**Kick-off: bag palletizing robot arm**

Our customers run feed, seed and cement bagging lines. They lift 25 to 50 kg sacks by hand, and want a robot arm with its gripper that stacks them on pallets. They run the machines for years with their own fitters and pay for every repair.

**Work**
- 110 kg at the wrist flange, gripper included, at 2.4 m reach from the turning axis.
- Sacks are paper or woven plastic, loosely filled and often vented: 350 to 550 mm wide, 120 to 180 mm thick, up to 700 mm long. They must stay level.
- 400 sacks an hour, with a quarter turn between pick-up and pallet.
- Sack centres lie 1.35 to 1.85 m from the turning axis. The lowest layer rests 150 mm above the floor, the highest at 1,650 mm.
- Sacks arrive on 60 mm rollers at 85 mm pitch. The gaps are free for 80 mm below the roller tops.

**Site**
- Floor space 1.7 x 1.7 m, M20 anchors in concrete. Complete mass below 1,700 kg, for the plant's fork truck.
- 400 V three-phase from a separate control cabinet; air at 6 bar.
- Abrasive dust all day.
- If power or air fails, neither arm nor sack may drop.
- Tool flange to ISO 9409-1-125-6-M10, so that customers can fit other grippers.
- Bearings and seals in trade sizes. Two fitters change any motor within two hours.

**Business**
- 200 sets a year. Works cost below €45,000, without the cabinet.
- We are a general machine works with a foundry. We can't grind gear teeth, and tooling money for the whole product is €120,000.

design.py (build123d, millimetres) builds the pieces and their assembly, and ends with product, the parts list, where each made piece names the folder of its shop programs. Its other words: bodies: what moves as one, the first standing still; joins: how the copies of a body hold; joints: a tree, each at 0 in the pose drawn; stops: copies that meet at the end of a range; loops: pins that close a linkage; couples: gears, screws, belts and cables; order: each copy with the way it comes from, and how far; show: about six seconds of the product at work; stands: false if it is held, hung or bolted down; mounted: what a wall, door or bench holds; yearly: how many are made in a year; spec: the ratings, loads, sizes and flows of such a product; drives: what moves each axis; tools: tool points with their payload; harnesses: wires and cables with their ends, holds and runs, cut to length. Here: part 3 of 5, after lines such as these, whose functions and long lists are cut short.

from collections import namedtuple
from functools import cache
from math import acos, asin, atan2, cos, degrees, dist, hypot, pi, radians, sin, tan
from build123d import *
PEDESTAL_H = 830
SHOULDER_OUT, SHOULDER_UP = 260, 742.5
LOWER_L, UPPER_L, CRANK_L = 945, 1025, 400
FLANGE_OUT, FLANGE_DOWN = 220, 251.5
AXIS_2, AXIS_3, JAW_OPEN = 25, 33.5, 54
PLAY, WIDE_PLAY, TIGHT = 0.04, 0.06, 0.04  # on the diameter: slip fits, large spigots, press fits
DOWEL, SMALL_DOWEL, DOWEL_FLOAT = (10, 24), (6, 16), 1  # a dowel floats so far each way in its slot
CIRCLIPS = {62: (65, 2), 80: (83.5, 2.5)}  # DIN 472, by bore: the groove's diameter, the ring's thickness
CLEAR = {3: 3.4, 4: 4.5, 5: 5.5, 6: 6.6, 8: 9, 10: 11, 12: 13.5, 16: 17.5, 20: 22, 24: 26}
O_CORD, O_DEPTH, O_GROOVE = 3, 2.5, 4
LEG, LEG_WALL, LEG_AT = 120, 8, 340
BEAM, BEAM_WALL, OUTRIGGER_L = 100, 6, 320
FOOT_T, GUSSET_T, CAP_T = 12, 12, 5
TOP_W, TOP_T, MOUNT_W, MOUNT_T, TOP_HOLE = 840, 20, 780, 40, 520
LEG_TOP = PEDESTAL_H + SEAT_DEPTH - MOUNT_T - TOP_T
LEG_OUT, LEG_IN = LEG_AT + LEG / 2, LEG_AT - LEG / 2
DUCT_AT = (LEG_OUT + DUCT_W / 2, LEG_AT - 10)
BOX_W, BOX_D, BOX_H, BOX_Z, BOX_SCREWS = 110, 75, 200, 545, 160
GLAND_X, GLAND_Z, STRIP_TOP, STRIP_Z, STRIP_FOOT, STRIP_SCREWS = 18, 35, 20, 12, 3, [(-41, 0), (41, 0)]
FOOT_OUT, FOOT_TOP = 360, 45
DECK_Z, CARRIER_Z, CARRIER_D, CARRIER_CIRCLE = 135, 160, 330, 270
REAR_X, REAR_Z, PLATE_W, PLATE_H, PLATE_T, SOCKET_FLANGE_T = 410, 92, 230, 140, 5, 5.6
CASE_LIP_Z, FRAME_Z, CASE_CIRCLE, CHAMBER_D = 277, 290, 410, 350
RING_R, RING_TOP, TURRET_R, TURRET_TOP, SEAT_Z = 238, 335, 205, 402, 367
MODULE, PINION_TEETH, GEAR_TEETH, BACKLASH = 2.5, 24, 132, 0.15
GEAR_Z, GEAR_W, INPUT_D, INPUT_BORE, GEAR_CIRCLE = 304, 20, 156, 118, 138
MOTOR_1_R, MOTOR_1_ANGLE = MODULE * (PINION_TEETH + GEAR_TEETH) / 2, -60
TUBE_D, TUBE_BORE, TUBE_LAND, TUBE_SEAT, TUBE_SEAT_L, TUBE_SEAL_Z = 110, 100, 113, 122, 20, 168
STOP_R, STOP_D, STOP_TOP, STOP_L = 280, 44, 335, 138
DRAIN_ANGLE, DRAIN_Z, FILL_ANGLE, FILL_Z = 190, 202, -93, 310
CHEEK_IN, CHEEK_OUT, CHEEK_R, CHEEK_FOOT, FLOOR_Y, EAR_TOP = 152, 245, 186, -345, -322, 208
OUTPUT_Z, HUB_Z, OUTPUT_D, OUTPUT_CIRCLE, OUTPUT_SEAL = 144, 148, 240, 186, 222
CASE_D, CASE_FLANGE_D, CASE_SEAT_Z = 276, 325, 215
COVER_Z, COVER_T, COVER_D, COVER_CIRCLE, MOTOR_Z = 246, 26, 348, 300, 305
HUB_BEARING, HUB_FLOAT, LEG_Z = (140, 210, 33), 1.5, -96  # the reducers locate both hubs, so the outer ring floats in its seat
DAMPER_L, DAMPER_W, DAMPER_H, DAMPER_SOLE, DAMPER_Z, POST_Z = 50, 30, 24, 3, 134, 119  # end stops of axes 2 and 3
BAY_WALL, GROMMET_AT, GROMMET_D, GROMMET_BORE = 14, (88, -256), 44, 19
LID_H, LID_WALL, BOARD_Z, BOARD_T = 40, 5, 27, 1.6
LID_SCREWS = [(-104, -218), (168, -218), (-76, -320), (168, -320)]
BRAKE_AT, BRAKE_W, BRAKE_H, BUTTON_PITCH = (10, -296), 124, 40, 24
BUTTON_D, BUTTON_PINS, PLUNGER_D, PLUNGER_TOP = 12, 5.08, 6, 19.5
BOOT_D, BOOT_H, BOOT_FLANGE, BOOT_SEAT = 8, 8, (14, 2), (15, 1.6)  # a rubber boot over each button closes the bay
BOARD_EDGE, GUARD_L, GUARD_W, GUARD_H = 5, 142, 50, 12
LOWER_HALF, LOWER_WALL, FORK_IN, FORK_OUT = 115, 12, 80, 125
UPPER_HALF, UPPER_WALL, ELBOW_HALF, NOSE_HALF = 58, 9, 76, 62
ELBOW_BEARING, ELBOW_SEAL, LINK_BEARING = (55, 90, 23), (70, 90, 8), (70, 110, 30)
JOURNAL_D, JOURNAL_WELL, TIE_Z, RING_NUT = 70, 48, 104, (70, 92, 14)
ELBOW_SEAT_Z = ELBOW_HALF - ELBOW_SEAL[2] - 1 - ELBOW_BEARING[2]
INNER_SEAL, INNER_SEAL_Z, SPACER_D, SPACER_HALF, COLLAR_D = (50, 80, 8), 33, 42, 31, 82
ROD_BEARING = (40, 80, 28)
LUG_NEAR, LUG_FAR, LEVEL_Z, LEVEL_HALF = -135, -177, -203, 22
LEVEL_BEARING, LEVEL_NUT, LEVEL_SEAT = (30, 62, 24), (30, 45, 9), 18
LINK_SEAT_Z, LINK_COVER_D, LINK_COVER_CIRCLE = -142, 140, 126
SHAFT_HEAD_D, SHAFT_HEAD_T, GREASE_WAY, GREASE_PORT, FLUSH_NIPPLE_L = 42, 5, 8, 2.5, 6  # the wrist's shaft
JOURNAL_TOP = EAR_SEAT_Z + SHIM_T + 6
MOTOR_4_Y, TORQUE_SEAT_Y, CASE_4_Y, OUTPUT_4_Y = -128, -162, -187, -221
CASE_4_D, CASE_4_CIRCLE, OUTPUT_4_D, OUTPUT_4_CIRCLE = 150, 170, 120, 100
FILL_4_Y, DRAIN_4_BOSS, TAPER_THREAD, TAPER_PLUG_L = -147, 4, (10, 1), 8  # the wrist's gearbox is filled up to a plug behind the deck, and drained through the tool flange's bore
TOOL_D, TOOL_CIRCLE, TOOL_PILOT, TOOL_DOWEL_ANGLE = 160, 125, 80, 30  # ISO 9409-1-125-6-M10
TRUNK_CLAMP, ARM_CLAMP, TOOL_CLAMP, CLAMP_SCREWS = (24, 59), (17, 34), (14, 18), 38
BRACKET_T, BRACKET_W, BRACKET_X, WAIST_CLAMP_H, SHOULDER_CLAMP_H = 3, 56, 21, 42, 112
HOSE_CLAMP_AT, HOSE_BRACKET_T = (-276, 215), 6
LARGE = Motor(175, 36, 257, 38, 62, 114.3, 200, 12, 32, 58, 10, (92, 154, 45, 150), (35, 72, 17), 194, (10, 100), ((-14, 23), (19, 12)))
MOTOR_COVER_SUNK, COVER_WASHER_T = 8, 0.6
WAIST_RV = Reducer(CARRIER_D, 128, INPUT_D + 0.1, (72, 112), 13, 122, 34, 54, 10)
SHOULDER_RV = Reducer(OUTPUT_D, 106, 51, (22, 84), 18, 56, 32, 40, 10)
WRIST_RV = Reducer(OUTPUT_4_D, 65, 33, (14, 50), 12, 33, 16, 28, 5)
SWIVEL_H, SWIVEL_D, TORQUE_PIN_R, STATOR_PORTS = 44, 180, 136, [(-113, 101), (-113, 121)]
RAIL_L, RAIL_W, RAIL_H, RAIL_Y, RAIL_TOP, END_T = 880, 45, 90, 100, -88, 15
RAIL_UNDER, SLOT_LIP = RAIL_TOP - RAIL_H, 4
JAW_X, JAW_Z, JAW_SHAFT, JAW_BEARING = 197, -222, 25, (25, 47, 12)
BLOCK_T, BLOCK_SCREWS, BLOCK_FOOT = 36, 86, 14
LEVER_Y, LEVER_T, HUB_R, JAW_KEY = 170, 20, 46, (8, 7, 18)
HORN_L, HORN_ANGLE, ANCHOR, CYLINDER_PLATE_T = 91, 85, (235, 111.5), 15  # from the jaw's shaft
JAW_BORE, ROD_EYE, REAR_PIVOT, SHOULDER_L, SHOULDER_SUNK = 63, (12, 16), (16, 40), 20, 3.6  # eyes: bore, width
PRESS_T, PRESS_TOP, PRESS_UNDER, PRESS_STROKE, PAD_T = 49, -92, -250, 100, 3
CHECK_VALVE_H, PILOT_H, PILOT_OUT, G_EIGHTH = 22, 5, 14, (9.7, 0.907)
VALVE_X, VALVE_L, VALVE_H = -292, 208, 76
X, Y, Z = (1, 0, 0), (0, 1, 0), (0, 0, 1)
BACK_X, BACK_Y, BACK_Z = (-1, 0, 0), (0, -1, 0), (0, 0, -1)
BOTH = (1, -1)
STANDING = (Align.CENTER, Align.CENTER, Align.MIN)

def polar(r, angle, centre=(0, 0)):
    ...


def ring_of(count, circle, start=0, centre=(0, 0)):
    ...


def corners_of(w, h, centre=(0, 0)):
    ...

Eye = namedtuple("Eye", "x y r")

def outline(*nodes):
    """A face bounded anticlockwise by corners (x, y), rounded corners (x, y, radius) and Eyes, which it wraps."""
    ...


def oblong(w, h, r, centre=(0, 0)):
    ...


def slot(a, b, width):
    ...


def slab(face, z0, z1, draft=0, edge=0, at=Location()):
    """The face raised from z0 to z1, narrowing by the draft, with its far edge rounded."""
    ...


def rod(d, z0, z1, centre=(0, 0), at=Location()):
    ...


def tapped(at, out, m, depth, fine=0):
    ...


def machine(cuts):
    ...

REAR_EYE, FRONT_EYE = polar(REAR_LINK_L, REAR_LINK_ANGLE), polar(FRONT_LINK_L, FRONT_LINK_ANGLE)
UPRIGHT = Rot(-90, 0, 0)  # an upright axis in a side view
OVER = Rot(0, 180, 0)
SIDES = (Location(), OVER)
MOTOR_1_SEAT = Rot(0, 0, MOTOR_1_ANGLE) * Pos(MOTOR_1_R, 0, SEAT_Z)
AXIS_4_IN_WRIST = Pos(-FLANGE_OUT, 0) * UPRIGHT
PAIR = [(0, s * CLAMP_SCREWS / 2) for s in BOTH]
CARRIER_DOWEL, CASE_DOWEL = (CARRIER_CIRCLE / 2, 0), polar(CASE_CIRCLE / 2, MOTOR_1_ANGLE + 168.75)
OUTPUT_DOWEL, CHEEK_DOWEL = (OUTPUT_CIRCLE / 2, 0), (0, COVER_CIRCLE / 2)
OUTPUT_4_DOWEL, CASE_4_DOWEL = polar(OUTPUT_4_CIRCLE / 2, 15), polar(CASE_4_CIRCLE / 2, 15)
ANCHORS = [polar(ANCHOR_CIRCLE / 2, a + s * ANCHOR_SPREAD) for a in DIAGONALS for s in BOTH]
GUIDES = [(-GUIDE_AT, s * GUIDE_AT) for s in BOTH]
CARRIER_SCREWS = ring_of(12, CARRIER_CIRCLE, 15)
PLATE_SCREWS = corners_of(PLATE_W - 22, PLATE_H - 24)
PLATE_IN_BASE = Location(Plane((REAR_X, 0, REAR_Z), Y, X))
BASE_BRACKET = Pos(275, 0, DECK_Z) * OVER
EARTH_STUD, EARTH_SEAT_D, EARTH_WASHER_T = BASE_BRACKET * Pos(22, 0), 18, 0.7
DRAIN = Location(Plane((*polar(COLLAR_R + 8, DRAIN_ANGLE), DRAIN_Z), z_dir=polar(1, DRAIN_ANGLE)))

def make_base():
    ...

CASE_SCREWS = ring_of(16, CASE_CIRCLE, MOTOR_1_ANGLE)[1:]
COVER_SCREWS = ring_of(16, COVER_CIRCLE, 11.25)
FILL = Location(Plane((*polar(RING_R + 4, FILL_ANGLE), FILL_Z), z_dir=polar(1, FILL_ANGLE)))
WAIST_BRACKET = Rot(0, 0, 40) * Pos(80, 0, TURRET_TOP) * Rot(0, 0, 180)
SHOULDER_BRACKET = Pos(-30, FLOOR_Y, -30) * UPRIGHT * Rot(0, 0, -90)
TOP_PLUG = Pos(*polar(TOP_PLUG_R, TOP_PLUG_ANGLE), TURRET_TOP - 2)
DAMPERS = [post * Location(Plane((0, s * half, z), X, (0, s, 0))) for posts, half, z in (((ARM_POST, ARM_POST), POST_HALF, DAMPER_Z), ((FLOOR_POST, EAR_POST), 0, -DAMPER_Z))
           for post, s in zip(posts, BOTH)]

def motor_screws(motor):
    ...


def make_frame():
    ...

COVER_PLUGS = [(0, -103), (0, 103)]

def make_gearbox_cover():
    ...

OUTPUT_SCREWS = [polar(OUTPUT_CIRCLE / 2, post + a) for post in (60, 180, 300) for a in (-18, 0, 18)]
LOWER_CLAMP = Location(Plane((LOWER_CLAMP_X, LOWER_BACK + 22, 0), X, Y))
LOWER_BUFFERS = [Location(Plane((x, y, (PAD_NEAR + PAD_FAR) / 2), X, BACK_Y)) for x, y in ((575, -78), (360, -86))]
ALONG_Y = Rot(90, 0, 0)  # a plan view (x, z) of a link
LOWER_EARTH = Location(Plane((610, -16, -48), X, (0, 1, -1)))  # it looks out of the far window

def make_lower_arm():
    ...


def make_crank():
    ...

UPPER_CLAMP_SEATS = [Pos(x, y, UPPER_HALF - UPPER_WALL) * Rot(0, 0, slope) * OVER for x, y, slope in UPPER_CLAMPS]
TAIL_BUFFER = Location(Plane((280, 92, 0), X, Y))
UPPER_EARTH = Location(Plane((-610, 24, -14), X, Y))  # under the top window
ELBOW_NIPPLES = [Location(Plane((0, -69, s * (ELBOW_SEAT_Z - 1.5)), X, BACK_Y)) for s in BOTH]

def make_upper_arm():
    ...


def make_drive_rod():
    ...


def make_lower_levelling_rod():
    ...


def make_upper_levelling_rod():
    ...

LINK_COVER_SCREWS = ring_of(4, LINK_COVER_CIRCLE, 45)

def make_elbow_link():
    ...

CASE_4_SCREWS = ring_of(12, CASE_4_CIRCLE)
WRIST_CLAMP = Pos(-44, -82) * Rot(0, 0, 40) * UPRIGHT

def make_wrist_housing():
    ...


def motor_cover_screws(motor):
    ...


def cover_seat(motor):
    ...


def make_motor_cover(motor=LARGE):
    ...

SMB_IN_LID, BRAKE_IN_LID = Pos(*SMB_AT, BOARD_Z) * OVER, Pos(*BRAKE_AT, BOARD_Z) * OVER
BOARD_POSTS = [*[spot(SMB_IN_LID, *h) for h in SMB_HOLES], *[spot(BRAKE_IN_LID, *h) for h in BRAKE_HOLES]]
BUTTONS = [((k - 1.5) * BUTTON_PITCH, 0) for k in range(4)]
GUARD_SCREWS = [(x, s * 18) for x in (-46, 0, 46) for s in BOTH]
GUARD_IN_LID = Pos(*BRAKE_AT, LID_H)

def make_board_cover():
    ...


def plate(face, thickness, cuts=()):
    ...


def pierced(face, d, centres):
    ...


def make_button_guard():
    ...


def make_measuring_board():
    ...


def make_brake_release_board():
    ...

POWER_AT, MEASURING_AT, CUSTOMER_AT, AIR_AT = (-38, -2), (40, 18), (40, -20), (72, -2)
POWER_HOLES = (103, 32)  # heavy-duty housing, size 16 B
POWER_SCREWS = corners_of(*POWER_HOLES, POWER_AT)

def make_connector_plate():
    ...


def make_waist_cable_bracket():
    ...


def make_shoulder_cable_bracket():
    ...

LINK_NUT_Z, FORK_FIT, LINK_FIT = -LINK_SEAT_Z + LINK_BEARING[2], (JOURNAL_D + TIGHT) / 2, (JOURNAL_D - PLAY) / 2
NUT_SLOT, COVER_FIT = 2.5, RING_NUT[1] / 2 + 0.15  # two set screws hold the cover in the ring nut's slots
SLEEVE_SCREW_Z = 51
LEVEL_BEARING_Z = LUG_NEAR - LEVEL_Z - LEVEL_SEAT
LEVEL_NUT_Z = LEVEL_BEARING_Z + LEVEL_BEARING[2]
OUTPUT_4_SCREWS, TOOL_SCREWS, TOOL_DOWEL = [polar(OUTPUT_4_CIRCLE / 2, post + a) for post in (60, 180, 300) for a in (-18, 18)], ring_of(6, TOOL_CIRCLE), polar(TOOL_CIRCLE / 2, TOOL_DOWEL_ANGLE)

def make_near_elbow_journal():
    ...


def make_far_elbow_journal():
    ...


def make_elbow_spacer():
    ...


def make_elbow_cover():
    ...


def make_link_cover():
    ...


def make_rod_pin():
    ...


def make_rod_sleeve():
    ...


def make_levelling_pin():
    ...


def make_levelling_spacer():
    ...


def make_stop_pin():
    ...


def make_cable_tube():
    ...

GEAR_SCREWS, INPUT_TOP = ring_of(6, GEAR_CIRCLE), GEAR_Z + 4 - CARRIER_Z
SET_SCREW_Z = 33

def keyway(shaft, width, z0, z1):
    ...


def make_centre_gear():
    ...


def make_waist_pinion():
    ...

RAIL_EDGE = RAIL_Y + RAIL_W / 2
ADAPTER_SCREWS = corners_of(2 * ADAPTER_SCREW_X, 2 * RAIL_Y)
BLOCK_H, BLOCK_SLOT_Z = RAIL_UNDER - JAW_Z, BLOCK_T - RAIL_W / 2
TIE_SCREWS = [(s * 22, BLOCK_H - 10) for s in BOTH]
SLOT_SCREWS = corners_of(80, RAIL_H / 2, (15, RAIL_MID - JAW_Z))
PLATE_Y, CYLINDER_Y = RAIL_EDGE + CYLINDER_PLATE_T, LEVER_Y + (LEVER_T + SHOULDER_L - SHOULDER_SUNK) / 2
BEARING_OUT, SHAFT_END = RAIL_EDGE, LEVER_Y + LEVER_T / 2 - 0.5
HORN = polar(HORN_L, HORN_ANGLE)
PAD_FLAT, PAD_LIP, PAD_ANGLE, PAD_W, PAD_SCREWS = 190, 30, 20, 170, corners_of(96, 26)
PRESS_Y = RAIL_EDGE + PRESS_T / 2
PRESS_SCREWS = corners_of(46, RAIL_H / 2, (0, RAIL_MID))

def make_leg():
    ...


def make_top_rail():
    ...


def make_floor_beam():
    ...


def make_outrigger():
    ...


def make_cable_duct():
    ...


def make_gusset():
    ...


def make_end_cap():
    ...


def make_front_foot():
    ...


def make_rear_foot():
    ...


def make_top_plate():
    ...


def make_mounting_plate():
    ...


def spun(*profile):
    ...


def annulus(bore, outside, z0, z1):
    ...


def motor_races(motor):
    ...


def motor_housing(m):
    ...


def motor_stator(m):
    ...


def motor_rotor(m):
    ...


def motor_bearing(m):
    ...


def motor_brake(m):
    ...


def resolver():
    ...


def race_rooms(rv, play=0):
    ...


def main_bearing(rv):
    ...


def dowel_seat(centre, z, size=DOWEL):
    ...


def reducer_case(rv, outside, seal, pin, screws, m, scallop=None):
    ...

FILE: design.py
def reducer_carrier(rv, holes, floor=None):
    """Two flanges on three posts, with three crankshafts and two cycloidal discs"""
    z0, z1 = rv.races[0] + rv.race_w + 1.5, rv.races[1] - 1.5
    mid, post_r, spigot = (z0 + z1) / 2, rv.output * 0.37, rv.output - (WIDE_PLAY if rv.output > 200 else PLAY)
    posts = [slot(polar(post_r, a - 16), polar(post_r, a + 16), rv.output / 9) for a in (60, 180, 300)]
    with BuildPart() as p:
        add([rod(rv.output - rv.pin_d - 3, a, b, (e, 0)) for a, b, e in ((z0 + 1, mid - 0.5, 1.3), (mid + 0.5, z1 - 1, -1.3))])
        add([slab(post, z0 - 1, z1 + 1) for post in posts] + [rod(rv.crank_d, z0 - 1, z1 + 1, c) for c in ring_of(3, 2 * rv.crank_r)])
        add([spun((0, 0), (spigot / 2, 0, 0.5), (spigot / 2, z0), (0, z0)), rod(spigot, z1, rv.length)])
        add(race_rooms(rv, 0.06), mode=Mode.SUBTRACT)
        add(rod(rv.bore, 14 if floor else 4, rv.length), mode=Mode.SUBTRACT)
        add(holes + ([spun((0, 0), (floor / 2 + 1.5, 0), (floor / 2, 4), (floor / 2, 15), (0, 15))] if floor else []), mode=Mode.SUBTRACT)
    return p.part


def waist_case():
    lip, top = CASE_LIP_Z - CARRIER_Z, FRAME_Z - CARRIER_Z
    pilot = (CHAMBER_D - WIDE_PLAY) / 2
    return reducer_case(WAIST_RV, [(205, 69, 1), (205, 93), (218, 95), (218, lip), (RING_R - 1, lip, 2), (RING_R - 1, top), (pilot, top), (pilot, top + 6.5, 0.5)],
                        (CHAMBER_D, top + 3), dowel_seat(CASE_DOWEL, top), CASE_SCREWS, 12, lip)


DRAIN_REACH = 55  # through the base's collar into the carrier's port


def waist_carrier():
    port = rod(16, -DRAIN_REACH - 8, 0, at=Pos(0, 0, -CARRIER_Z) * DRAIN) + rod(8, DRAIN_Z - CARRIER_Z, 88, polar(CARRIER_D / 2 - 15, DRAIN_ANGLE))
    return reducer_carrier(WAIST_RV, [*[rod(16, 0, 32, s) for s in CARRIER_SCREWS], rod(INPUT_D + 21, 14, 30), port, dowel_seat(CARRIER_DOWEL, 0)], TUBE_LAND + 0.2)


def waist_input():
    with BuildPart() as p:
        add([annulus(INPUT_BORE, INPUT_D - PLAY, 14.1, INPUT_TOP), annulus(INPUT_BORE, INPUT_D + 20, 14.1, 29.9)])  # with the gear that turns the crankshafts
        add([rod(8, INPUT_TOP - 18, INPUT_TOP, s) for s in GEAR_SCREWS], mode=Mode.SUBTRACT)
    return p.part


def shoulder_case():
    r, seat, top = (CASE_D - WIDE_PLAY) / 2, CASE_SEAT_Z - OUTPUT_Z, COVER_Z - OUTPUT_Z
    return reducer_case(SHOULDER_RV, [(r, 12, 1), (r, seat), (CASE_FLANGE_D / 2, seat), (CASE_FLANGE_D / 2, top), (r, top), (r, top + 8, 0.5)], (CASE_D, top + 4),
                        dowel_seat(CHEEK_DOWEL, seat), COVER_SCREWS, 12)


def shoulder_carrier():
    ring = OUTPUT_SEAL - 2 * O_DEPTH + O_CORD
    return reducer_carrier(SHOULDER_RV, [*[rod(CLEAR[16], 0, SHOULDER_RV.length, s) for s in OUTPUT_SCREWS], annulus(ring - O_GROOVE, ring + O_GROOVE, -1, O_DEPTH), dowel_seat(OUTPUT_DOWEL, 0)])


WRIST_FLANGE_T = 16


def wrist_case():
    r, top = (CASE_4_D - PLAY) / 2, CASE_4_Y - OUTPUT_4_Y
    seat = top - WRIST_FLANGE_T
    return reducer_case(WRIST_RV, [(87, 4, 1), (87, seat), (96, seat, 1), (96, top), (r, top), (r, WRIST_RV.length, 1)], (CASE_4_D, top + 6),
                        dowel_seat(CASE_4_DOWEL, top, SMALL_DOWEL), CASE_4_SCREWS, 8, seat)


def wrist_carrier():
    with BuildPart() as p:
        add(reducer_carrier(WRIST_RV, [*[rod(8, 0, 13.5, s) for s in OUTPUT_4_SCREWS], dowel_seat(OUTPUT_4_DOWEL, 0, SMALL_DOWEL)]))
        add(rod(18, -DRAIN_4_BOSS, 0))  # drain port
        add(rod(TAPER_THREAD[0], -DRAIN_4_BOSS, TAPER_PLUG_L), mode=Mode.SUBTRACT)
    return p.part


def draw_seat(motor):
    m, length = motor.draw
    return 1.5 * m - length - motor.reach


def input_gear(motor, rv, length):
    """Keyed on the motor's shaft and drawn against its end by a screw."""
    hub, end, bore, m = rv.bore / 2 - 1.5, -motor.reach - 8, (motor.shaft + PLAY) / 2, motor.draw[0]
    with BuildPart() as p:
        add(spun((0, -length), (hub, -length, 1), (hub, 14 - length), (hub / 2, 18 - length), (hub / 2, end - 6), (hub, end), (hub, -17, 1),
                 (bore, -17, 0.5), (bore, -motor.reach), (0, -motor.reach)))
        add(keyway(motor.shaft, motor.key, -motor.reach, -16), mode=Mode.SUBTRACT)
        add(rod(CLEAR[m], -length, -motor.reach) + rod(CAP_HEAD[m][0] + 1, -length, draw_seat(motor)), mode=Mode.SUBTRACT)
    return p.part


# ======== Bought: standard parts
CAP_HEAD = {3: (5.5, 2.5), 4: (7, 3), 5: (8.5, 4), 6: (10, 5), 8: (13, 6), 10: (16, 8), 12: (18, 10), 16: (24, 14)}


def hexagon(flats, z0, z1):
    return slab(outline(*ring_of(6, flats / cos(pi / 6))), z0, z1)


@cache
def cap_screw(m, length):
    head, key = CAP_HEAD[m]
    with BuildPart() as p:
        add(spun((0, -length), (m / 2, -length, min(0.6, m * 0.12)), (m / 2, 0), (head / 2, 0), (head / 2, m, m / 10), (0, m)))
        add(hexagon(key, 0.45 * m, m + 1), mode=Mode.SUBTRACT)
    return p.part


def button_screw(length):
    with BuildPart() as p:
        add(spun((0, -length), (3, -length, 0.6), (3, 0), (5.25, 0), (5.25, 0.5), (4.75, 1.3), (2.2, 3.3), (0, 3.3)))
        add(hexagon(4, 1.2, 4), mode=Mode.SUBTRACT)
    return p.part


def set_screw(m, length):
    return spun((0, -length), (m / 2, -length, 0.13 * m), (m / 2, 0), (0, 0))


def hex_bolt(m, length, flats, head):
    with BuildPart() as p:
        add([rod(m, -length, 0), hexagon(flats, 0, head)])
    return p.part


def tie_nut():
    with BuildPart() as p:
        add([hexagon(30, 0, 18), rod(27, 18, 24)])
        Hole(10)
    return p.part


def ring_nut(bore, outside, width):
    with BuildPart() as p:
        add(spun((bore / 2, 0), (outside / 2 - 3, 0), (outside / 2, 2), (outside / 2, width, 0.5), (bore / 2, width)))
        with PolarLocations(outside / 2, 4):
            Box(2 * NUT_SLOT, bore / 10 + 2, 3 * width, mode=Mode.SUBTRACT)
    return p.part


def inner_ring(bore, outside, width):
    """With its rolling elements, drawn as a band that runs in the outer ring."""
    r, wall = bore / 2, (outside - bore) / 2
    return spun((r, 0, 0.5), (r + 0.4 * wall, 0), (r + 0.4 * wall, 0.2 * width), (r + 0.8 * wall, 0.2 * width), (r + 0.8 * wall, 0.8 * width), (r + 0.4 * wall, 0.8 * width), (r + 0.4 * wall, width), (r, width, 0.5))


def outer_ring(bore, outside, width):
    r, wall, gap = outside / 2, (outside - bore) / 2, 0.03
    lip, race, z0, z1 = r - 0.36 * wall, r - 0.2 * wall + gap, 0.2 * width - gap, 0.8 * width + gap
    return spun((lip, 0), (r, 0, 0.5), (r, width, 0.5), (lip, width), (lip, z1), (race, z1), (race, z0), (lip, z0))


def lip_seal(bore, outside, width):
    r, rim = bore / 2, (outside + TIGHT) / 2
    return spun((r, 2), (r + 2, 2), (r + 3, width - 2), (rim - 2.5, width - 2), (rim - 2.5, 0), (rim, 0, 0.5), (rim, width), (r + 1, width), (r, 3))


def sealing_cap(d, width):
    r, rim = d / 2, (d + TIGHT) / 2
    return spun((r - 2.5, 0), (rim, 0, 0.5), (rim, width, 1), (0.75 * r, width), (0.75 * r - 1, width - 0.8), (0, width - 0.8), (0, width - 2), (r - 2.5, width - 2))


def circlip(bore):
    groove, thickness = CIRCLIPS[bore]
    lugs = [polar(bore / 2 - 3.5, s * 16) for s in BOTH]
    with BuildPart() as p:
        with BuildSketch():
            Circle(groove / 2)
            with Locations((1.2, 0)):
                Circle(bore / 2 - 2.8, mode=Mode.SUBTRACT)
            with Locations(*lugs):
                Circle(3.5)
            Polygon((0, 0), polar(groove, -11), polar(groove, 11), align=None, mode=Mode.SUBTRACT)
            with Locations(*lugs):
                Circle(1.25, mode=Mode.SUBTRACT)
        extrude(amount=thickness)
    return p.part


def grease_nipple():
    with BuildPart() as p:
        add([spun((0, -5.5), (3, -5.5, 0.6), (3, 3), (2.2, 4.5), (2.2, 6), (3.25, 7), (3.25, 8), (2, 10), (0, 10)), hexagon(7, 0, 3)])
        Hole(0.8)
    return p.part


def flush_nipple():
    r = TAPER_THREAD[0] / 2
    with BuildPart() as p:
        add([spun((0, -FLUSH_NIPPLE_L), (r, -FLUSH_NIPPLE_L, 0.6), (r, 0), (0, 0)), hexagon(11, 0, 3)])
        with Locations((0, 0, 3)):
            CounterSinkHole(0.8, 3, counter_sink_angle=120)
    return p.part


def o_ring(seat):
    with BuildPart() as p:
        Torus(seat / 2 - O_DEPTH + O_CORD / 2, O_CORD / 2)
    return p.part


def dowel(d, length):
    return spun((0, 0), (d / 2, 0, 1), (d / 2, length, 1), (0, length))


def diamond_pin(d, length):
    """A round shank, pressed in below z 0. The head bears on two lands across x, so it clocks a flange without fighting its pilot."""
    shank, head = (d + TIGHT) / 2, (d - PLAY / 2) / 2
    with BuildPart() as p:
        add(spun((0, -length / 2), (shank, -length / 2, 1), (shank, 0), (head, 0), (head, length / 2, 1), (0, length / 2)))
        add([slab(outline((s * 0.15 * d, -d / 2), (s * 0.4 * d, 0), (s * 0.15 * d, d / 2), (s * d, d / 2), (s * d, -d / 2)), 0, length) for s in BOTH], mode=Mode.SUBTRACT)
    return p.part


def oil_plug():
    with BuildPart() as p:
        add(spun((0, -12), (8, -12, 0.6), (8, 0), (12, 0), (12, 5, 1), (0, 5)))
        add(hexagon(8, -2, 6), mode=Mode.SUBTRACT)
    return p.part


def taper_plug():
    with BuildPart() as p:
        add(spun((0, -TAPER_PLUG_L), (TAPER_THREAD[0] / 2, -TAPER_PLUG_L, 0.6), (TAPER_THREAD[0] / 2, 0), (0, 0)))
        add(hexagon(5, -4, 1), mode=Mode.SUBTRACT)
    return p.part


def button_boot():
    """The guard squeezes its flange on the board cover."""
    r, bore, (flange, thickness) = BOOT_D / 2, PLUNGER_D / 2 + 0.25, BOOT_FLANGE
    return spun((bore, 0), (flange / 2, 0), (flange / 2, thickness), (r, thickness), (r, BOOT_H, 1), (0, BOOT_H), (0, BOOT_H - 1), (bore, BOOT_H - 1, 0.5))


def grommet():
    r, bore = GROMMET_D / 2, GROMMET_BORE / 2
    return spun((bore, -4), (r, -4), (r + 2, 0), (r, 0), (r, BAY_WALL), (r + 5, BAY_WALL), (r + 5, BAY_WALL + 3), (bore, BAY_WALL + 3, 2))


def oil_coupling(reach=12):
    with BuildPart() as p:
        add([spun((0, -reach), (8, -reach, 0.6), (8, 8), (10, 8), (10, 14), (15, 14, 1), (15, 44, 3), (0, 44)), hexagon(22, 0, 8)])
    return p.part


def buffer():
    with BuildPart() as p:
        add([slab(oblong(62, 32, 6), 0, 16, 8, 2), rod(8, -12, 0)])
    return p.part


def damper():
    with BuildPart() as p:
        add(slab(oblong(DAMPER_L, DAMPER_W, 5), 0, DAMPER_H, 3, 2))
        add([rod(CLEAR[6], -1, 5), rod(11, DAMPER_SOLE, DAMPER_H)], mode=Mode.SUBTRACT)
    return p.part


def clamp_top(size):
    return size[1] + round(size[0] / 2) + 4


def cable_clamp(size, through=False):
    """The cables run along x. Its two halves, spacer and rubber insert are one block"""
    bore, height = size
    with BuildPart() as p:
        add(slab(oblong(22, CLAMP_SCREWS + 12, 4), 0, clamp_top(size)))
        with Locations(Pos(0, 0, height) * Rot(0, 90, 0)):
            Cylinder(bore / 2, 30, mode=Mode.SUBTRACT)
        add([rod(CLEAR[6], 0, 100, s) if through else rod(6, 0, 20, s) for s in PAIR], mode=Mode.SUBTRACT)
    return p.part


def power_socket():
    with BuildPart() as p:
        add([slab(pierced(oblong(113, 43, 4), CLEAR[4], corners_of(*POWER_HOLES)), 0, SOCKET_FLANGE_T), slab(oblong(92, 43, 5), SOCKET_FLANGE_T, 29), slab(oblong(82, 33, 3), -18, 0)])
        add(slab(oblong(78, 34, 3), 14, 30), mode=Mode.SUBTRACT)
        with Locations((0, 0, 14)), GridLocations(8, 6.5, 8, 4):
            Cylinder(1.25, 10, align=STANDING)
    return p.part


def round_socket():
    with BuildPart() as p:
        add([rod(20, -16, 0), hexagon(25, 0, 5), annulus(19, 23, 5, 24), rod(16, 5, 23)])
    return p.part


def air_inlet():
    with BuildPart() as p:
        add([rod(16, -16, 0), hexagon(19, 0, 6), rod(14, 6, 20)])
        Hole(3)
    return p.part


def junction_box():
    with BuildPart() as p:
        add(slab(oblong(BOX_W, BOX_H, 8), 0, BOX_D - 15))
        add(slab(oblong(BOX_W - 6, BOX_H - 6, 5), 4, BOX_D), mode=Mode.SUBTRACT)
        add([rod(CLEAR[6], 0, 5, (0, s * BOX_SCREWS / 2)) for s in BOTH], mode=Mode.SUBTRACT)
        add([*[rod(12, 0, BOX_D - 15, c) for c in BOX_LID_SCREWS], *[rod(10, 0, STRIP_Z, c) for c in STRIP_SCREWS]])
        add([rod(4, 3, STRIP_Z, c) for c in STRIP_SCREWS], mode=Mode.SUBTRACT)
        add([*[rod(4, BOX_D - 30, BOX_D, c) for c in BOX_LID_SCREWS], *[rod(12, -4, 1, at=seat) for seat in GLANDS]], mode=Mode.SUBTRACT)
    return p.part


def terminal_strip():
    """Two groups of four spring terminals, bridged in pairs, that take their wires from above."""
    with BuildPart() as p:
        add([slab(oblong(70, 2 * STRIP_TOP, 2), STRIP_Z, GLAND_Z + 8), slab(oblong(92, 14, 2), STRIP_Z, STRIP_Z + STRIP_FOOT)])
        add([rod(CLEAR[4], STRIP_Z, GLAND_Z, c) for c in STRIP_SCREWS], mode=Mode.SUBTRACT)
        add([rod(3, -STRIP_TOP, 9 - STRIP_TOP, (s * GLAND_X + 5 * (k - 1.5), GLAND_Z), ALONG_Y) for s in BOTH for k in range(4)], mode=Mode.SUBTRACT)
    return p.part


def cable_gland():
    with BuildPart() as p:
        add([spun((0, -8), (6, -8), (6, 5.5), (8.35, 5.5), (8.35, 16), (6, 22), (0, 22)), hexagon(15, 0, 3.5)])
        Hole(2.75)
    return p.part


GLANDS = [Pos(s * GLAND_X, BOX_H / 2, GLAND_Z) * UPRIGHT for s in BOTH]
BOX_LID_SCREWS = corners_of(BOX_W - 16, BOX_H - 16)
BOX_LEG_CUTS = [tapped((-LEG / 2, 0, BOX_Z - FOOT_T + s * BOX_SCREWS / 2), BACK_X, 6, LEG_WALL + 2) for s in BOTH]


def junction_lid():
    with BuildPart() as p:
        add(slab(oblong(BOX_W, BOX_H, 8), 0, 15, 1, 3))
        add(slab(oblong(BOX_W - 28, BOX_H - 6, 5), -1, 12), mode=Mode.SUBTRACT)
        with Locations(*[(*c, 15) for c in BOX_LID_SCREWS]):
            CounterBoreHole(CLEAR[4] / 2, 4, 5)
    return p.part


def make_box_leg():
    with BuildPart() as p:
        add(make_leg())
        machine(BOX_LEG_CUTS)
    return p.part


# ======== Bought: the gripper's pneumatics
ROTOR_PORTS = [Location(Plane((*polar(SWIVEL_D / 2 + 6, a), -32), Z, polar(1, a))) for a in (205, 170)]


def swivel_rotor():
    pilot = (TOOL_PILOT - PLAY) / 2
    with BuildPart() as p:
        add(spun((20, -SWIVEL_H - 6), (pilot, -SWIVEL_H - 6, 1), (pilot, -SWIVEL_H), (SWIVEL_D / 2, -SWIVEL_H), (SWIVEL_D / 2, -24), (SWIVEL_D / 2 - 8, -24), (SWIVEL_D / 2 - 8, -20.1),
                 (TOOL_D / 2 - 3, -20.1), (TOOL_D / 2 - 3, -2.9), (TOOL_D / 2, -2.9), (TOOL_D / 2, 0), (pilot, 0), (pilot, 6, 1), (20, 6)))
        add([rod(14, -10, 0, at=port) for port in ROTOR_PORTS])
        add([*[rod(CLEAR[10], -60, 1, s) for s in TOOL_SCREWS], *[rod(DOWEL[0], z - 13, z + 13, TOOL_DOWEL) for z in (0, -SWIVEL_H)]], mode=Mode.SUBTRACT)
    return p.part


def swivel_stator():
    with BuildPart() as p:
        add(slab(outline(Eye(0, 0, SWIVEL_D / 2), Eye(0, TORQUE_PIN_R, 18), Eye(*STATOR_PORTS[1], 12), Eye(*STATOR_PORTS[0], 13)), -20, -3))
        add([rod(14, -3, 5, port) for port in STATOR_PORTS])
        add([rod(5.5, -23, -19, head) for head in ring_of(20, SWIVEL_D - 7, 6)])  # heads of its own screws
        add([rod(TOOL_D - 5.9, -21, 0), slab(slot((0, TORQUE_PIN_R - 3), (0, TORQUE_PIN_R + 3), 14.1), -21, 0)], mode=Mode.SUBTRACT)  # the torque pin has room in a radial slot
    return p.part


def slot_nut():
    """Its origin lies on the beam's face, above the slot."""
    with BuildPart() as p:
        with BuildSketch(Plane.YZ):
            Polygon((-9.5, -SLOT_LIP), (-9.5, -7.3), (-5.5, -11.3), (5.5, -11.3), (9.5, -7.3), (9.5, -SLOT_LIP), (4.8, -SLOT_LIP), (4.8, -1), (-4.8, -1), (-4.8, -SLOT_LIP), align=None)
        extrude(amount=10, both=True)
        Hole(4)
    return p.part


def parallel_key():
    with BuildPart() as p:
        with BuildSketch(Plane.YZ):
            SlotOverall(JAW_KEY[2], JAW_KEY[0], rotation=90)
        extrude(amount=JAW_KEY[1])
    return p.part


# The jaw cylinder lies along +x from its rear pivot, with the pivots along z. It pulls the jaw shut.
OPEN_HORN = polar(HORN_L, HORN_ANGLE + JAW_OPEN)
SHUT_L, OPEN_L = dist(ANCHOR, HORN), dist(ANCHOR, OPEN_HORN)
JAW_STROKE, BARREL_W, BARREL_FROM, BARREL_TO, PISTON_X = OPEN_L - SHUT_L, 75.5, 32, 161, 46  # ISO 21287, 63 x 80
OPEN_PORT, SHUT_PORT = Pos(BARREL_FROM + 8, BARREL_W / 2) * UPRIGHT, Pos(BARREL_TO - 8, BARREL_W / 2) * UPRIGHT * Rot(0, 0, 180)
PILOT_STUB = Pos(0, 0, PILOT_H) * Rot(0, 90, 0)


def cylinder_barrel():
    along, (pin, width) = Rot(0, 90, 0), REAR_PIVOT
    with BuildPart() as p:
        add([slab(oblong(BARREL_W, BARREL_W, 8), *span, at=along) for span in ((BARREL_FROM - 11, BARREL_FROM + 16), (BARREL_TO - 16, BARREL_TO))])
        add(slab(oblong(BARREL_W - 3, BARREL_W - 3, 18), BARREL_FROM, BARREL_TO - 1, at=along))
        add(slab(outline(Eye(0, 0, pin), (22, -19), (22, 19)), -width / 2, width / 2))
        add([rod(13, -1, 10, at=OPEN_PORT), rod(8, 0, PILOT_OUT, at=OPEN_PORT * PILOT_STUB)])  # tee fitting
        add(rod(G_EIGHTH[0], -7, 1, at=SHUT_PORT), mode=Mode.SUBTRACT)
        add([rod(pin, -width, width), rod(JAW_BORE, PISTON_X, PISTON_X + 20 + JAW_STROKE, at=along)], mode=Mode.SUBTRACT)
        add(rod(16.1, 100, BARREL_TO + 1, at=along), mode=Mode.SUBTRACT)
    return p.part


def check_valve():
    """Screwed into the port, it lets the air out of the cylinder only while its pilot has pressure."""
    with BuildPart() as p:
        add([rod(G_EIGHTH[0], -5.5, 0), rod(15, 0, 14), rod(12, 14, CHECK_VALVE_H), rod(8, 0, PILOT_OUT, at=PILOT_STUB)])
    return p.part


def cylinder_rod():
    """From its eye, to ISO 8139."""
    along, (pin, width) = Rot(0, 90, 0), ROD_EYE
    with BuildPart() as p:
        add([rod(JAW_BORE - 0.1, PISTON_X - SHUT_L, PISTON_X + 20 - SHUT_L, at=along), rod(16, PISTON_X - SHUT_L + 1, -50, at=along), rod(15, -50, -14, at=along)])
        add([rod(32, -6, 6), rod(pin + 4, -width / 2, width / 2)])
        Hole(pin / 2)
    return p.part


def shoulder_screw():
    r = ROD_EYE[0] / 2 - PLAY
    with BuildPart() as p:
        add(spun((0, -SHOULDER_L - 16), (5, -SHOULDER_L - 16, 0.6), (5, -SHOULDER_L), (r, -SHOULDER_L), (r, 0), (9, 0), (9, 9, 1), (0, 9)))
        add(hexagon(6, 4, 10), mode=Mode.SUBTRACT)
    return p.part


def reed_switch():
    return plate(oblong(28, 6, 1), 5)


PRESS_PORTS = [(-10, s * 12) for s in BOTH]


def press_body():
    """From the middle of its section; its elbow fittings look toward -x."""
    with BuildPart() as p:
        add(slab(oblong(112, PRESS_T, 4), PRESS_UNDER + 14, PRESS_TOP))
        add([rod(13, PRESS_TOP, PRESS_TOP + 10, port) for port in PRESS_PORTS])
        add([rod(32, PRESS_TOP - 26 - PRESS_STROKE, PRESS_TOP - 10), *[rod(16.1, PRESS_UNDER, PRESS_TOP, (s * 40, 0)) for s in BOTH]], mode=Mode.SUBTRACT)
        add(rod(14.1, PRESS_UNDER, PRESS_TOP - 20), mode=Mode.SUBTRACT)
        add([rod(CLEAR[8], -30, 30, s, ALONG_Y) for s in PRESS_SCREWS], mode=Mode.SUBTRACT)
    return p.part


def press_slide():
    with BuildPart() as p:
        add(slab(pierced(oblong(110, 44, 4), 6, PAD_SCREWS), PRESS_UNDER, PRESS_UNDER + 12))
        add([rod(14, PRESS_UNDER + 5, PRESS_TOP - 20), rod(31.9, PRESS_TOP - 26, PRESS_TOP - 10), *[rod(16, PRESS_UNDER + 5, PRESS_TOP - 1, (s * 40, 0)) for s in BOTH]])
    return p.part


VALVE_SCREWS = corners_of(VALVE_L + 24, 2 * RAIL_Y, (VALVE_X, 0))[2:]
VALVE_HALF, VALVE_TOP = RAIL_EDGE - 16, RAIL_TOP + VALVE_H


def valve_port(x, side, z):
    return Location(Plane((x, side * (VALVE_HALF + 8), z), X, (0, side, 0)))


def valve_end_port(end, y, z):
    return Location(Plane((VALVE_X + end * (VALVE_L / 2 + 8), y, z), Y, (end, 0, 0)))


VALVE_PORTS = {"air": valve_end_port(1, 30, -34), "bus": valve_port(-345, -1, -42),
               "left open": valve_end_port(-1, -35, -40), "left shut": valve_end_port(-1, -60, -40), "left switch": valve_end_port(-1, -10, -40),
               "right open": valve_port(-255, -1, -58), "right shut": valve_port(-232, -1, -58), "right switch": valve_port(-280, -1, -58),
               "near down": valve_port(-205, -1, -34), "near up": valve_port(-205, -1, -52), "far down": valve_port(-205, 1, -34), "far up": valve_port(-205, 1, -52)}


def valve_terminal():
    with BuildPart() as p:
        add(slab(oblong(VALVE_L, 2 * VALVE_HALF, 5, (VALVE_X, 0)), RAIL_TOP + 18, VALVE_TOP, 0, 3))
        add(slab(oblong(VALVE_L - 40, 150, 5, (VALVE_X - 20, 0)), RAIL_TOP, RAIL_TOP + 18))
        add(slab(pierced(oblong(VALVE_L - 16, 2 * RAIL_EDGE - 10, 5, (VALVE_X - 32, 0)), CLEAR[8], VALVE_SCREWS), RAIL_TOP, RAIL_TOP + 5))
        add([rod(13, -10, 0, at=port) for port in VALVE_PORTS.values()])
    return p.part


# ======== Where the links stand
SIDE_VIEW = Location(Plane.XZ)
BASE = Pos(0, 0, PEDESTAL_H)
FRAME = BASE * Pos(-SHOULDER_OUT, 0, SHOULDER_UP) * SIDE_VIEW
LOWER = FRAME * Rot(0, 0, 90 + AXIS_2)
CRANK = FRAME * Rot(0, 0, AXIS_3)
LINK = FRAME * Pos(*polar(LOWER_L, 90 + AXIS_2))
UPPER = LINK * Rot(0, 0, AXIS_3)
WRIST = LINK * Pos(*polar(-UPPER_L, AXIS_3))
AXIS_4 = WRIST * AXIS_4_IN_WRIST
TOOL = AXIS_4 * Pos(0, 0, -FLANGE_DOWN)
DRIVE_ROD = FRAME * Pos(*polar(CRANK_L, AXIS_3)) * Rot(0, 0, 90 + AXIS_2)
LOWER_ROD = FRAME * Pos(*REAR_EYE, LEVEL_Z) * Rot(0, 0, 90 + AXIS_2)
UPPER_ROD = WRIST * Pos(*FRONT_EYE, LEVEL_Z) * Rot(0, 0, AXIS_3)
ROD_PIVOTS = [CRANK * Pos(CRANK_L, 0), UPPER * Pos(CRANK_L, 0)]
LEVEL_PIVOTS = [place * Pos(*eye, LUG_NEAR) * OVER for place, eye in ((FRAME, REAR_EYE), (LINK, REAR_EYE), (LINK, FRONT_EYE), (WRIST, FRONT_EYE))]
CHEEKS, ELBOWS, WRISTS = ([place * side for side in SIDES] for place in (FRAME, LINK, WRIST))
WRIST_SHAFT_AT = WRIST * Pos(0, 0, JOURNAL_TOP) * OVER
CARRIERS = [LOWER * Pos(0, 0, OUTPUT_Z), CRANK * Rot(180, 0, 0) * Pos(0, 0, OUTPUT_Z)]
MOTORS = [BASE * MOTOR_1_SEAT, *[cheek * Pos(0, 0, MOTOR_Z) for cheek in CHEEKS]]
MOTOR_4 = AXIS_4 * Pos(0, 0, MOTOR_4_Y)
MESHED = Rot(0, 0, 180 / PINION_TEETH)
GEAR_AT = BASE * Rot(0, 0, MOTOR_1_ANGLE) * Pos(0, 0, GEAR_Z)
PINION_AT = MOTORS[0] * MESHED * Pos(0, 0, GEAR_Z - SEAT_Z)
REDUCER_1, REDUCER_4 = BASE * Pos(0, 0, CARRIER_Z), AXIS_4 * Pos(0, 0, OUTPUT_4_Y)
LID, PLATE = FRAME * Pos(0, 0, CHEEK_OUT), BASE * PLATE_IN_BASE

BRACKETS = [BASE * WAIST_BRACKET, FRAME * SHOULDER_BRACKET]
WAIST_CLAMP, SHOULDER_CLAMP = (b * Pos(BRACKET_X, 0, h) * Rot(0, 90, 0) for b, h in zip(BRACKETS, (WAIST_CLAMP_H, SHOULDER_CLAMP_H)))
ARM_CLAMPS = [SHOULDER_CLAMP, LOWER * LOWER_CLAMP, *[UPPER * seat for seat in UPPER_CLAMP_SEATS], WRIST * WRIST_CLAMP]
EARTH_STUDS = [BASE * EARTH_STUD, LOWER * LOWER_EARTH, UPPER * UPPER_EARTH]
REDUCER_DOWELS = [REDUCER_1 * Pos(*CARRIER_DOWEL), BASE * Pos(*CASE_DOWEL, FRAME_Z),
                  *[place for carrier, cheek in zip(CARRIERS, CHEEKS) for place in (carrier * Pos(*OUTPUT_DOWEL), cheek * Pos(*CHEEK_DOWEL, CASE_SEAT_Z))]]
HOSE_CLAMP = WRIST * Pos(*HOSE_CLAMP_AT, LUG_NEAR + HOSE_BRACKET_T)

HALF_TURNS = [Location(), Rot(0, 0, 180)]
QUARTERS = [Rot(0, 0, a) for a in (0, 90, 180, 270)]
JAW_AXES = [TOOL * turn * Pos(JAW_X, 0, JAW_Z) * SIDE_VIEW for turn in HALF_TURNS]
JAWS = [axis * Rot(0, 0, JAW_OPEN) for axis in JAW_AXES]
JAW_ENDS = [jaw * end for jaw in JAWS for end in (Location(), Rot(180, 0, 0))]
BLOCKS = [axis * side * Pos(0, 0, BEARING_OUT - BLOCK_T) for axis in JAW_AXES for side in SIDES]
BLOCK_FEET = [block * Pos(s * BLOCK_SCREWS / 2, BLOCK_H, BLOCK_SLOT_Z) * Rot(90, 0, 0) for block in BLOCKS for s in BOTH]
ANCHOR_PINS = [axis * Pos(*ANCHOR, s * CYLINDER_Y) for axis, s in zip(JAW_AXES, BOTH)]
BARREL_TILT = degrees(asin((OPEN_HORN[1] - ANCHOR[1]) / OPEN_L))
BARRELS = [pin * OVER * Rot(0, 0, BARREL_TILT) for pin in ANCHOR_PINS]
ROD_ENDS = [barrel * Pos(OPEN_L, 0) for barrel in BARRELS]
SWITCHES = [barrel * Pos(PISTON_X + 18, BARREL_W / 2 - 1.5, -s * 14) * UPRIGHT for barrel, s in zip(BARRELS, BOTH)]
SLOT_FEET, TIES, POSTS, HORNS = ([axis * Pos(*point) * side * Pos(0, 0, y) for axis, side in zip(JAW_AXES, SIDES) for point in points]
                                 for points, y in ((SLOT_SCREWS, RAIL_EDGE), (TIE_SCREWS, PLATE_Y), ([ANCHOR], PLATE_Y), ([OPEN_HORN], LEVER_Y + LEVER_T / 2)))
RAIL_ENDS = [TOOL * Location(Plane((s * (RAIL_L / 2 + END_T), 0, 0), (0, s, 0), (s, 0, 0))) for s in BOTH]
PRESSES = [TOOL * Pos(0, -s * PRESS_Y) for s in BOTH]
PRESS_FEET = [TOOL * turn * Pos(x, -RAIL_EDGE, z) * ALONG_Y for turn in HALF_TURNS for x, z in PRESS_SCREWS]
TOP_FEET = [TOOL * Pos(*s, RAIL_TOP) for s in ADAPTER_SCREWS + VALVE_SCREWS]

LYING = Rot(0, 90, 0)
LEG_SPOTS = [(LEG_AT, LEG_AT), (-LEG_AT, LEG_AT), (LEG_AT, -LEG_AT), (-LEG_AT, -LEG_AT)]
OUTRIGGER_WAYS = [(0, 90), (1, 90), (1, 180), (2, 270), (3, 180), (3, 270)]  # the leg, and the way it points
OUTRIGGERS = [Pos(*LEG_SPOTS[leg], FOOT_T + BEAM / 2) * Rot(0, 0, angle) * Pos(LEG / 2, 0) for leg, angle in OUTRIGGER_WAYS]
BOX = Location(Plane((-LEG_OUT, -LEG_AT, BOX_Z), BACK_Y, BACK_X))


def at(piece, places, z=0, points=((0, 0),), turn=Location()):
    """A copy of the piece at each point of each place."""
    return [place * Pos(*point[:2], z) * turn * piece for place in (places if isinstance(places, list) else [places]) for point in points]


if __name__ == "__main__":
    assembly = Compound(children=[
        *at(make_front_foot(), QUARTERS[1:3]),  # Front foot
        *at(make_rear_foot(), [Pos(LEG_AT, 0), Pos(LEG_AT, 0, FOOT_T) * Rot(180, 0, 0)]),  # Rear foot
        *at(make_leg(), Location(), FOOT_T, LEG_SPOTS[:3]),  # Leg
        Pos(*LEG_SPOTS[3], FOOT_T) * make_box_leg(),  # Box leg-1
        *at(make_top_rail(), QUARTERS, LEG_TOP - LEG / 2, [(-LEG_IN, LEG_AT)], LYING),  # Top rail
        *at(make_floor_beam(), [turn * Pos(0, 0, k % 2 * BEAM) for k, turn in enumerate(QUARTERS)], FOOT_T + BEAM / 2, [(-LEG_IN, LEG_AT)], LYING),  # Floor beam
        *at(make_outrigger(), OUTRIGGERS, turn=LYING),  # Outrigger
        *at(make_end_cap(), OUTRIGGERS, 0, [(OUTRIGGER_L, 0)], LYING),  # End cap
        *at(make_gusset(), OUTRIGGERS, BEAM / 2, [(0, s * 28 + GUSSET_T / 2) for s in BOTH], SIDE_VIEW),  # Gusset
        Pos(*DUCT_AT, 110) * make_cable_duct(),  # Cable duct-1
        Pos(0, 0, LEG_TOP) * make_top_plate(),  # Top plate-1
        Pos(0, 0, LEG_TOP + TOP_T) * make_mounting_plate(),  # Mounting plate-1
        BOX * junction_box(),  # Junction box-1
        *at(cap_screw(6, 12), BOX, 4, [(0, s * BOX_SCREWS / 2) for s in BOTH]),  # Junction box screw
        BOX * terminal_strip(),  # Terminal strip-1
        *at(cap_screw(4, 10), BOX, STRIP_Z + STRIP_FOOT, STRIP_SCREWS),  # Terminal strip screw
        *at(cable_gland(), [BOX * seat for seat in GLANDS]),  # Cable gland
        *at(junction_lid(), BOX, BOX_D - 15),  # Junction lid
        *at(cap_screw(4, 20), BOX, BOX_D - 5, BOX_LID_SCREWS),  # Junction lid screw
        *at(dowel(20, 60), BASE, -25, GUIDES),  # Guide pin

        BASE * make_base(),  # Base-1
        *at(annulus(25, 44, 0, 4), BASE, FOOT_TOP - 2, ANCHORS),  # Base washer
        *at(hex_bolt(24, 80, 36, 15), BASE, FOOT_TOP + 2, ANCHORS),  # Base bolt
        PLATE * make_connector_plate(),  # Connector plate-1
        *at(cap_screw(6, 16), PLATE, PLATE_T, PLATE_SCREWS),  # Connector plate screw
        *at(power_socket(), PLATE, PLATE_T, [POWER_AT]),  # Power socket
        *at(cap_screw(4, 10), PLATE, PLATE_T + SOCKET_FLANGE_T, POWER_SCREWS),  # Power socket screw
        *at(round_socket(), PLATE, PLATE_T, [MEASURING_AT, CUSTOMER_AT]),  # Signal socket
        *at(air_inlet(), PLATE, PLATE_T, [AIR_AT]),  # Air inlet
        BASE * BASE_BRACKET * cable_clamp(TRUNK_CLAMP, True),  # Base cable clamp-1
        *at(cap_screw(6, 85), BASE * BASE_BRACKET, clamp_top(TRUNK_CLAMP), PAIR),  # Base clamp screw
        *at(annulus(6.4, 11, 0, EARTH_WASHER_T), EARTH_STUDS),  # Earth lock washer
        *at(cap_screw(6, 12), EARTH_STUDS, EARTH_WASHER_T),  # Earth screw
        BASE * make_cable_tube(),  # Cable tube-1
        *at(o_ring(TUBE_LAND), BASE, TUBE_SEAL_Z),  # Cable tube O-ring
        *at(o_ring(CHAMBER_D), BASE, FRAME_Z + 3),  # Waist O-ring
        REDUCER_1 * waist_carrier(),  # Waist reducer carrier-1
        REDUCER_1 * waist_case(),  # Waist reducer case-1
        *[REDUCER_1 * Pos(0, 0, z) * main_bearing(WAIST_RV) for z in WAIST_RV.races],  # Waist main bearing
        REDUCER_1 * Rot(0, 0, MOTOR_1_ANGLE) * waist_input(),  # Waist reducer input-1
        *at(dowel(*DOWEL), REDUCER_DOWELS, -DOWEL[1] / 2),  # Reducer dowel
        *at(cap_screw(16, 50), BASE, DECK_Z, CARRIER_SCREWS, OVER),  # Waist carrier screw
        *at(cap_screw(12, 35), BASE, CASE_LIP_Z, CASE_SCREWS, OVER),  # Waist case screw
        GEAR_AT * make_centre_gear(),  # Centre gear-1
        *at(cap_screw(8, 25), GEAR_AT, 14, GEAR_SCREWS),  # Centre gear screw
        PINION_AT * make_waist_pinion(),  # Waist pinion-1
        PINION_AT * Pos(-LARGE.shaft / 2 - 8, 0, SET_SCREW_Z) * Rot(0, -90, 0) * set_screw(6, 8),  # Pinion set screw-1
        *at(lip_seal(TUBE_D, 130, 12), BASE, TURRET_TOP - 12),  # Waist seal

        FRAME * make_frame(),  # Frame-1
        BASE * Pos(-STOP_R, 0, STOP_TOP) * make_stop_pin(),  # Stop pin-1
        *at(cap_screw(10, 30), BASE, SHOULDER_UP + FLOOR_Y, [(-STOP_R, 0)]),  # Stop pin screw
        *at(damper(), [FRAME * pad for pad in DAMPERS]),  # Damper
        *at(cap_screw(6, 16), [FRAME * pad for pad in DAMPERS], DAMPER_SOLE),  # Damper screw
        *at(shoulder_case(), CHEEKS, OUTPUT_Z),  # Shoulder reducer case
        *at(shoulder_carrier(), CARRIERS),  # Shoulder reducer carrier
        *at(main_bearing(SHOULDER_RV), [cheek * Pos(0, 0, z) for cheek in CHEEKS for z in SHOULDER_RV.races], OUTPUT_Z),  # Shoulder main bearing
        *at(input_gear(LARGE, SHOULDER_RV, MOTOR_Z - OUTPUT_Z - 5), MOTORS[1:]),  # Shoulder input gear
        *at(cap_screw(*LARGE.draw), MOTORS[1:], draw_seat(LARGE), turn=OVER),  # Shoulder draw screw
        *at(cap_screw(16, 130), CARRIERS, SHOULDER_RV.length, OUTPUT_SCREWS),  # Shoulder carrier screw
        *at(o_ring(OUTPUT_SEAL), CARRIERS, O_DEPTH - O_CORD / 2),  # Carrier O-ring
        *at(o_ring(CASE_D), CHEEKS, COVER_Z + 4),  # Gearbox O-ring
        *at(make_gearbox_cover(), CHEEKS, COVER_Z),  # Gearbox cover
        *at(cap_screw(12, 65), CHEEKS, COVER_Z + COVER_T - 13, COVER_SCREWS),  # Gearbox cover screw
        *at(oil_plug(), BASE * FILL),  # Oil plug
        *at(oil_plug(), [*[motor * Pos(*COVER_PLUGS[1]) for motor in MOTORS[1:]], BASE * TOP_PLUG]),  # Filling plug
        *at(oil_coupling(DRAIN_REACH), BASE * DRAIN),  # Waist drain coupling
        *at(oil_coupling(), MOTORS[1:], 0, COVER_PLUGS[:1]),  # Oil drain coupling
        *at(motor_housing(LARGE), MOTORS),  # Motor housing
        *at(motor_stator(LARGE), MOTORS),  # Motor stator
        *at(motor_rotor(LARGE), [MOTORS[0] * MESHED, *MOTORS[1:]]),  # Motor rotor
        *at(motor_bearing(LARGE), [motor * Pos(0, 0, z) for motor in MOTORS for z in motor_races(LARGE)]),  # Motor bearing
        *at(motor_brake(LARGE), MOTORS),  # Motor brake
        *at(resolver(), MOTORS, LARGE.length - 12),  # Motor resolver
        *at(o_ring(LARGE.pilot), MOTORS, -5),  # Motor O-ring
        *at(cap_screw(12, 80), MOTORS, LARGE.block, motor_screws(LARGE)),  # Motor screw
        *at(make_motor_cover(), MOTORS, LARGE.length),  # Motor cover
        *at(annulus(5.3, 10, 0, COVER_WASHER_T), MOTORS, cover_seat(LARGE), motor_cover_screws(LARGE)),  # Motor cover lock washer
        *at(cap_screw(5, 40), MOTORS, cover_seat(LARGE) + COVER_WASHER_T, motor_cover_screws(LARGE)),  # Motor cover screw
        *at(grommet(), FRAME, CHEEK_IN, [GROMMET_AT]),  # Bay grommet
        LID * make_board_cover(),  # Board cover-1
        *at(cap_screw(6, 45), LID, LID_H - 7, LID_SCREWS),  # Board cover screw
        LID * SMB_IN_LID * make_measuring_board(),  # Measuring board-1
        LID * BRAKE_IN_LID * make_brake_release_board(),  # Brake release board-1
        *at(cap_screw(3, 8), LID, BOARD_Z - BOARD_T, BOARD_POSTS, OVER),  # Board screw
        *at(spun((0, 0), (BUTTON_D / 2, 0), (BUTTON_D / 2, 7), (PLUNGER_D / 2, 7), (PLUNGER_D / 2, PLUNGER_TOP, 1), (0, PLUNGER_TOP)), LID * Pos(*BRAKE_AT), BOARD_Z, BUTTONS),  # Brake button
        *at(button_boot(), LID * GUARD_IN_LID, 0, BUTTONS),  # Button boot
        LID * GUARD_IN_LID * make_button_guard(),  # Button guard-1
        *at(cap_screw(3, 16), LID * GUARD_IN_LID, GUARD_H, GUARD_SCREWS),  # Button guard screw
        BRACKETS[0] * make_waist_cable_bracket(),  # Waist cable bracket-1
        BRACKETS[1] * make_shoulder_cable_bracket(),  # Shoulder cable bracket-1
        *at(cap_screw(6, 12), BRACKETS, BRACKET_T, PAIR),  # Bracket screw
        WAIST_CLAMP * cable_clamp(TRUNK_CLAMP),  # Waist cable clamp-1
        *at(cable_clamp(ARM_CLAMP), ARM_CLAMPS),  # Arm cable clamp
        *at(cap_screw(6, 16), [WAIST_CLAMP, SHOULDER_CLAMP], -BRACKET_T, PAIR, OVER),  # Bracket clamp screw

        LOWER * make_lower_arm(),  # Lower arm-1
        *at(cap_screw(6, 40), ARM_CLAMPS[1], -27, PAIR, OVER),  # Lower arm clamp screw
        *at(buffer(), [*[LOWER * pad for pad in LOWER_BUFFERS], UPPER * TAIL_BUFFER]),  # Buffer
        CRANK * make_crank(),  # Crank-1
        *at(inner_ring(*HUB_BEARING), FRAME, LEG_Z),  # Crank bearing inner ring
        *at(outer_ring(*HUB_BEARING), FRAME, LEG_Z),  # Crank bearing outer ring
        UPPER * make_upper_arm(),  # Upper arm-1
        *at(cap_screw(6, 20), ARM_CLAMPS[2:4], -UPPER_WALL, PAIR, OVER),  # Upper arm clamp screw
        *at(inner_ring(*ELBOW_BEARING), ELBOWS, ELBOW_SEAT_Z),  # Elbow bearing inner ring
        *at(outer_ring(*ELBOW_BEARING), ELBOWS, ELBOW_SEAT_Z),  # Elbow bearing outer ring
        *at(lip_seal(*ELBOW_SEAL), ELBOWS, ELBOW_HALF, turn=OVER),  # Elbow seal
        *at(lip_seal(*INNER_SEAL), ELBOWS, INNER_SEAL_Z + INNER_SEAL[2], turn=OVER),  # Elbow inner seal
        *at(grease_nipple(), [UPPER * seat for seat in ELBOW_NIPPLES]),  # Grease nipple
        *at(make_elbow_spacer(), LINK, -SPACER_HALF),  # Elbow spacer
        ELBOWS[0] * make_near_elbow_journal(),  # Near elbow journal-1
        ELBOWS[1] * make_far_elbow_journal(),  # Far elbow journal-1
        *at(spun((0, -266), (10, -266, 0.6), (10, 0), (0, 0)), LINK, 133),  # Tie rod
        *at(annulus(21, 37, 0, 3), ELBOWS, TIE_Z),  # Tie rod washer
        *at(tie_nut(), ELBOWS, TIE_Z + 3),  # Tie rod nut
        *at(ring_nut(*RING_NUT), [ELBOWS[0] * Pos(0, 0, FORK_OUT), ELBOWS[1] * Pos(0, 0, LINK_NUT_Z)]),  # Elbow ring nut
        *at(make_elbow_cover(), ELBOWS[0], FORK_OUT),  # Elbow cover
        *at(set_screw(5, 12), [LINK * turn for turn in HALF_TURNS], FORK_OUT + RING_NUT[2] / 2, [(RING_NUT[1] / 2 - NUT_SLOT + 12, 0)], LYING),  # Elbow cover set screw
        LINK * make_elbow_link(),  # Elbow link-1
        *at(inner_ring(*LINK_BEARING), ELBOWS[1], -LINK_SEAT_Z),  # Link bearing inner ring
        *at(outer_ring(*LINK_BEARING), ELBOWS[1], -LINK_SEAT_Z),  # Link bearing outer ring
        *at(make_link_cover(), ELBOWS[1], -LUG_FAR),  # Link cover
        *at(cap_screw(6, 20), ELBOWS[1], 6 - LUG_FAR, LINK_COVER_SCREWS),  # Link cover screw
        DRIVE_ROD * make_drive_rod(),  # Drive rod-1
        *at(inner_ring(*ROD_BEARING), ROD_PIVOTS, -ROD_BEARING[2] / 2),  # Rod bearing inner ring
        *at(outer_ring(*ROD_BEARING), ROD_PIVOTS, -ROD_BEARING[2] / 2),  # Rod bearing outer ring
        *at(circlip(ROD_BEARING[1]), ROD_PIVOTS, ROD_BEARING[2] / 2),  # Rod circlip
        *at(make_rod_pin(), ROD_PIVOTS),  # Rod pin
        *at(make_rod_sleeve(), ROD_PIVOTS, turn=OVER),  # Rod sleeve
        *at(cap_screw(12, 30), ROD_PIVOTS, -SLEEVE_SCREW_Z, turn=OVER),  # Rod pin screw
        LOWER_ROD * make_lower_levelling_rod(),  # Lower levelling rod-1
        UPPER_ROD * make_upper_levelling_rod(),  # Upper levelling rod-1
        *at(make_levelling_pin(), LEVEL_PIVOTS),  # Levelling pin
        *at(make_levelling_spacer(), LEVEL_PIVOTS, LUG_NEAR - LUG_FAR),  # Levelling spacer
        *at(inner_ring(*LEVEL_BEARING), LEVEL_PIVOTS, LEVEL_BEARING_Z),  # Levelling bearing inner ring
        *at(outer_ring(*LEVEL_BEARING), LEVEL_PIVOTS, LEVEL_BEARING_Z),  # Levelling bearing outer ring
        *at(ring_nut(*LEVEL_NUT), LEVEL_PIVOTS, LEVEL_NUT_Z),  # Levelling lock nut
        *at(circlip(LEVEL_BEARING[1]), LEVEL_PIVOTS, LEVEL_NUT_Z),  # Levelling circlip
        *at(sealing_cap(LEVEL_BEARING[1], 14), LEVEL_PIVOTS, LEVEL_NUT_Z + CIRCLIPS[LEVEL_BEARING[1]][1]),  # Levelling cap

        WRIST * make_wrist_housing(),  # Wrist housing-1
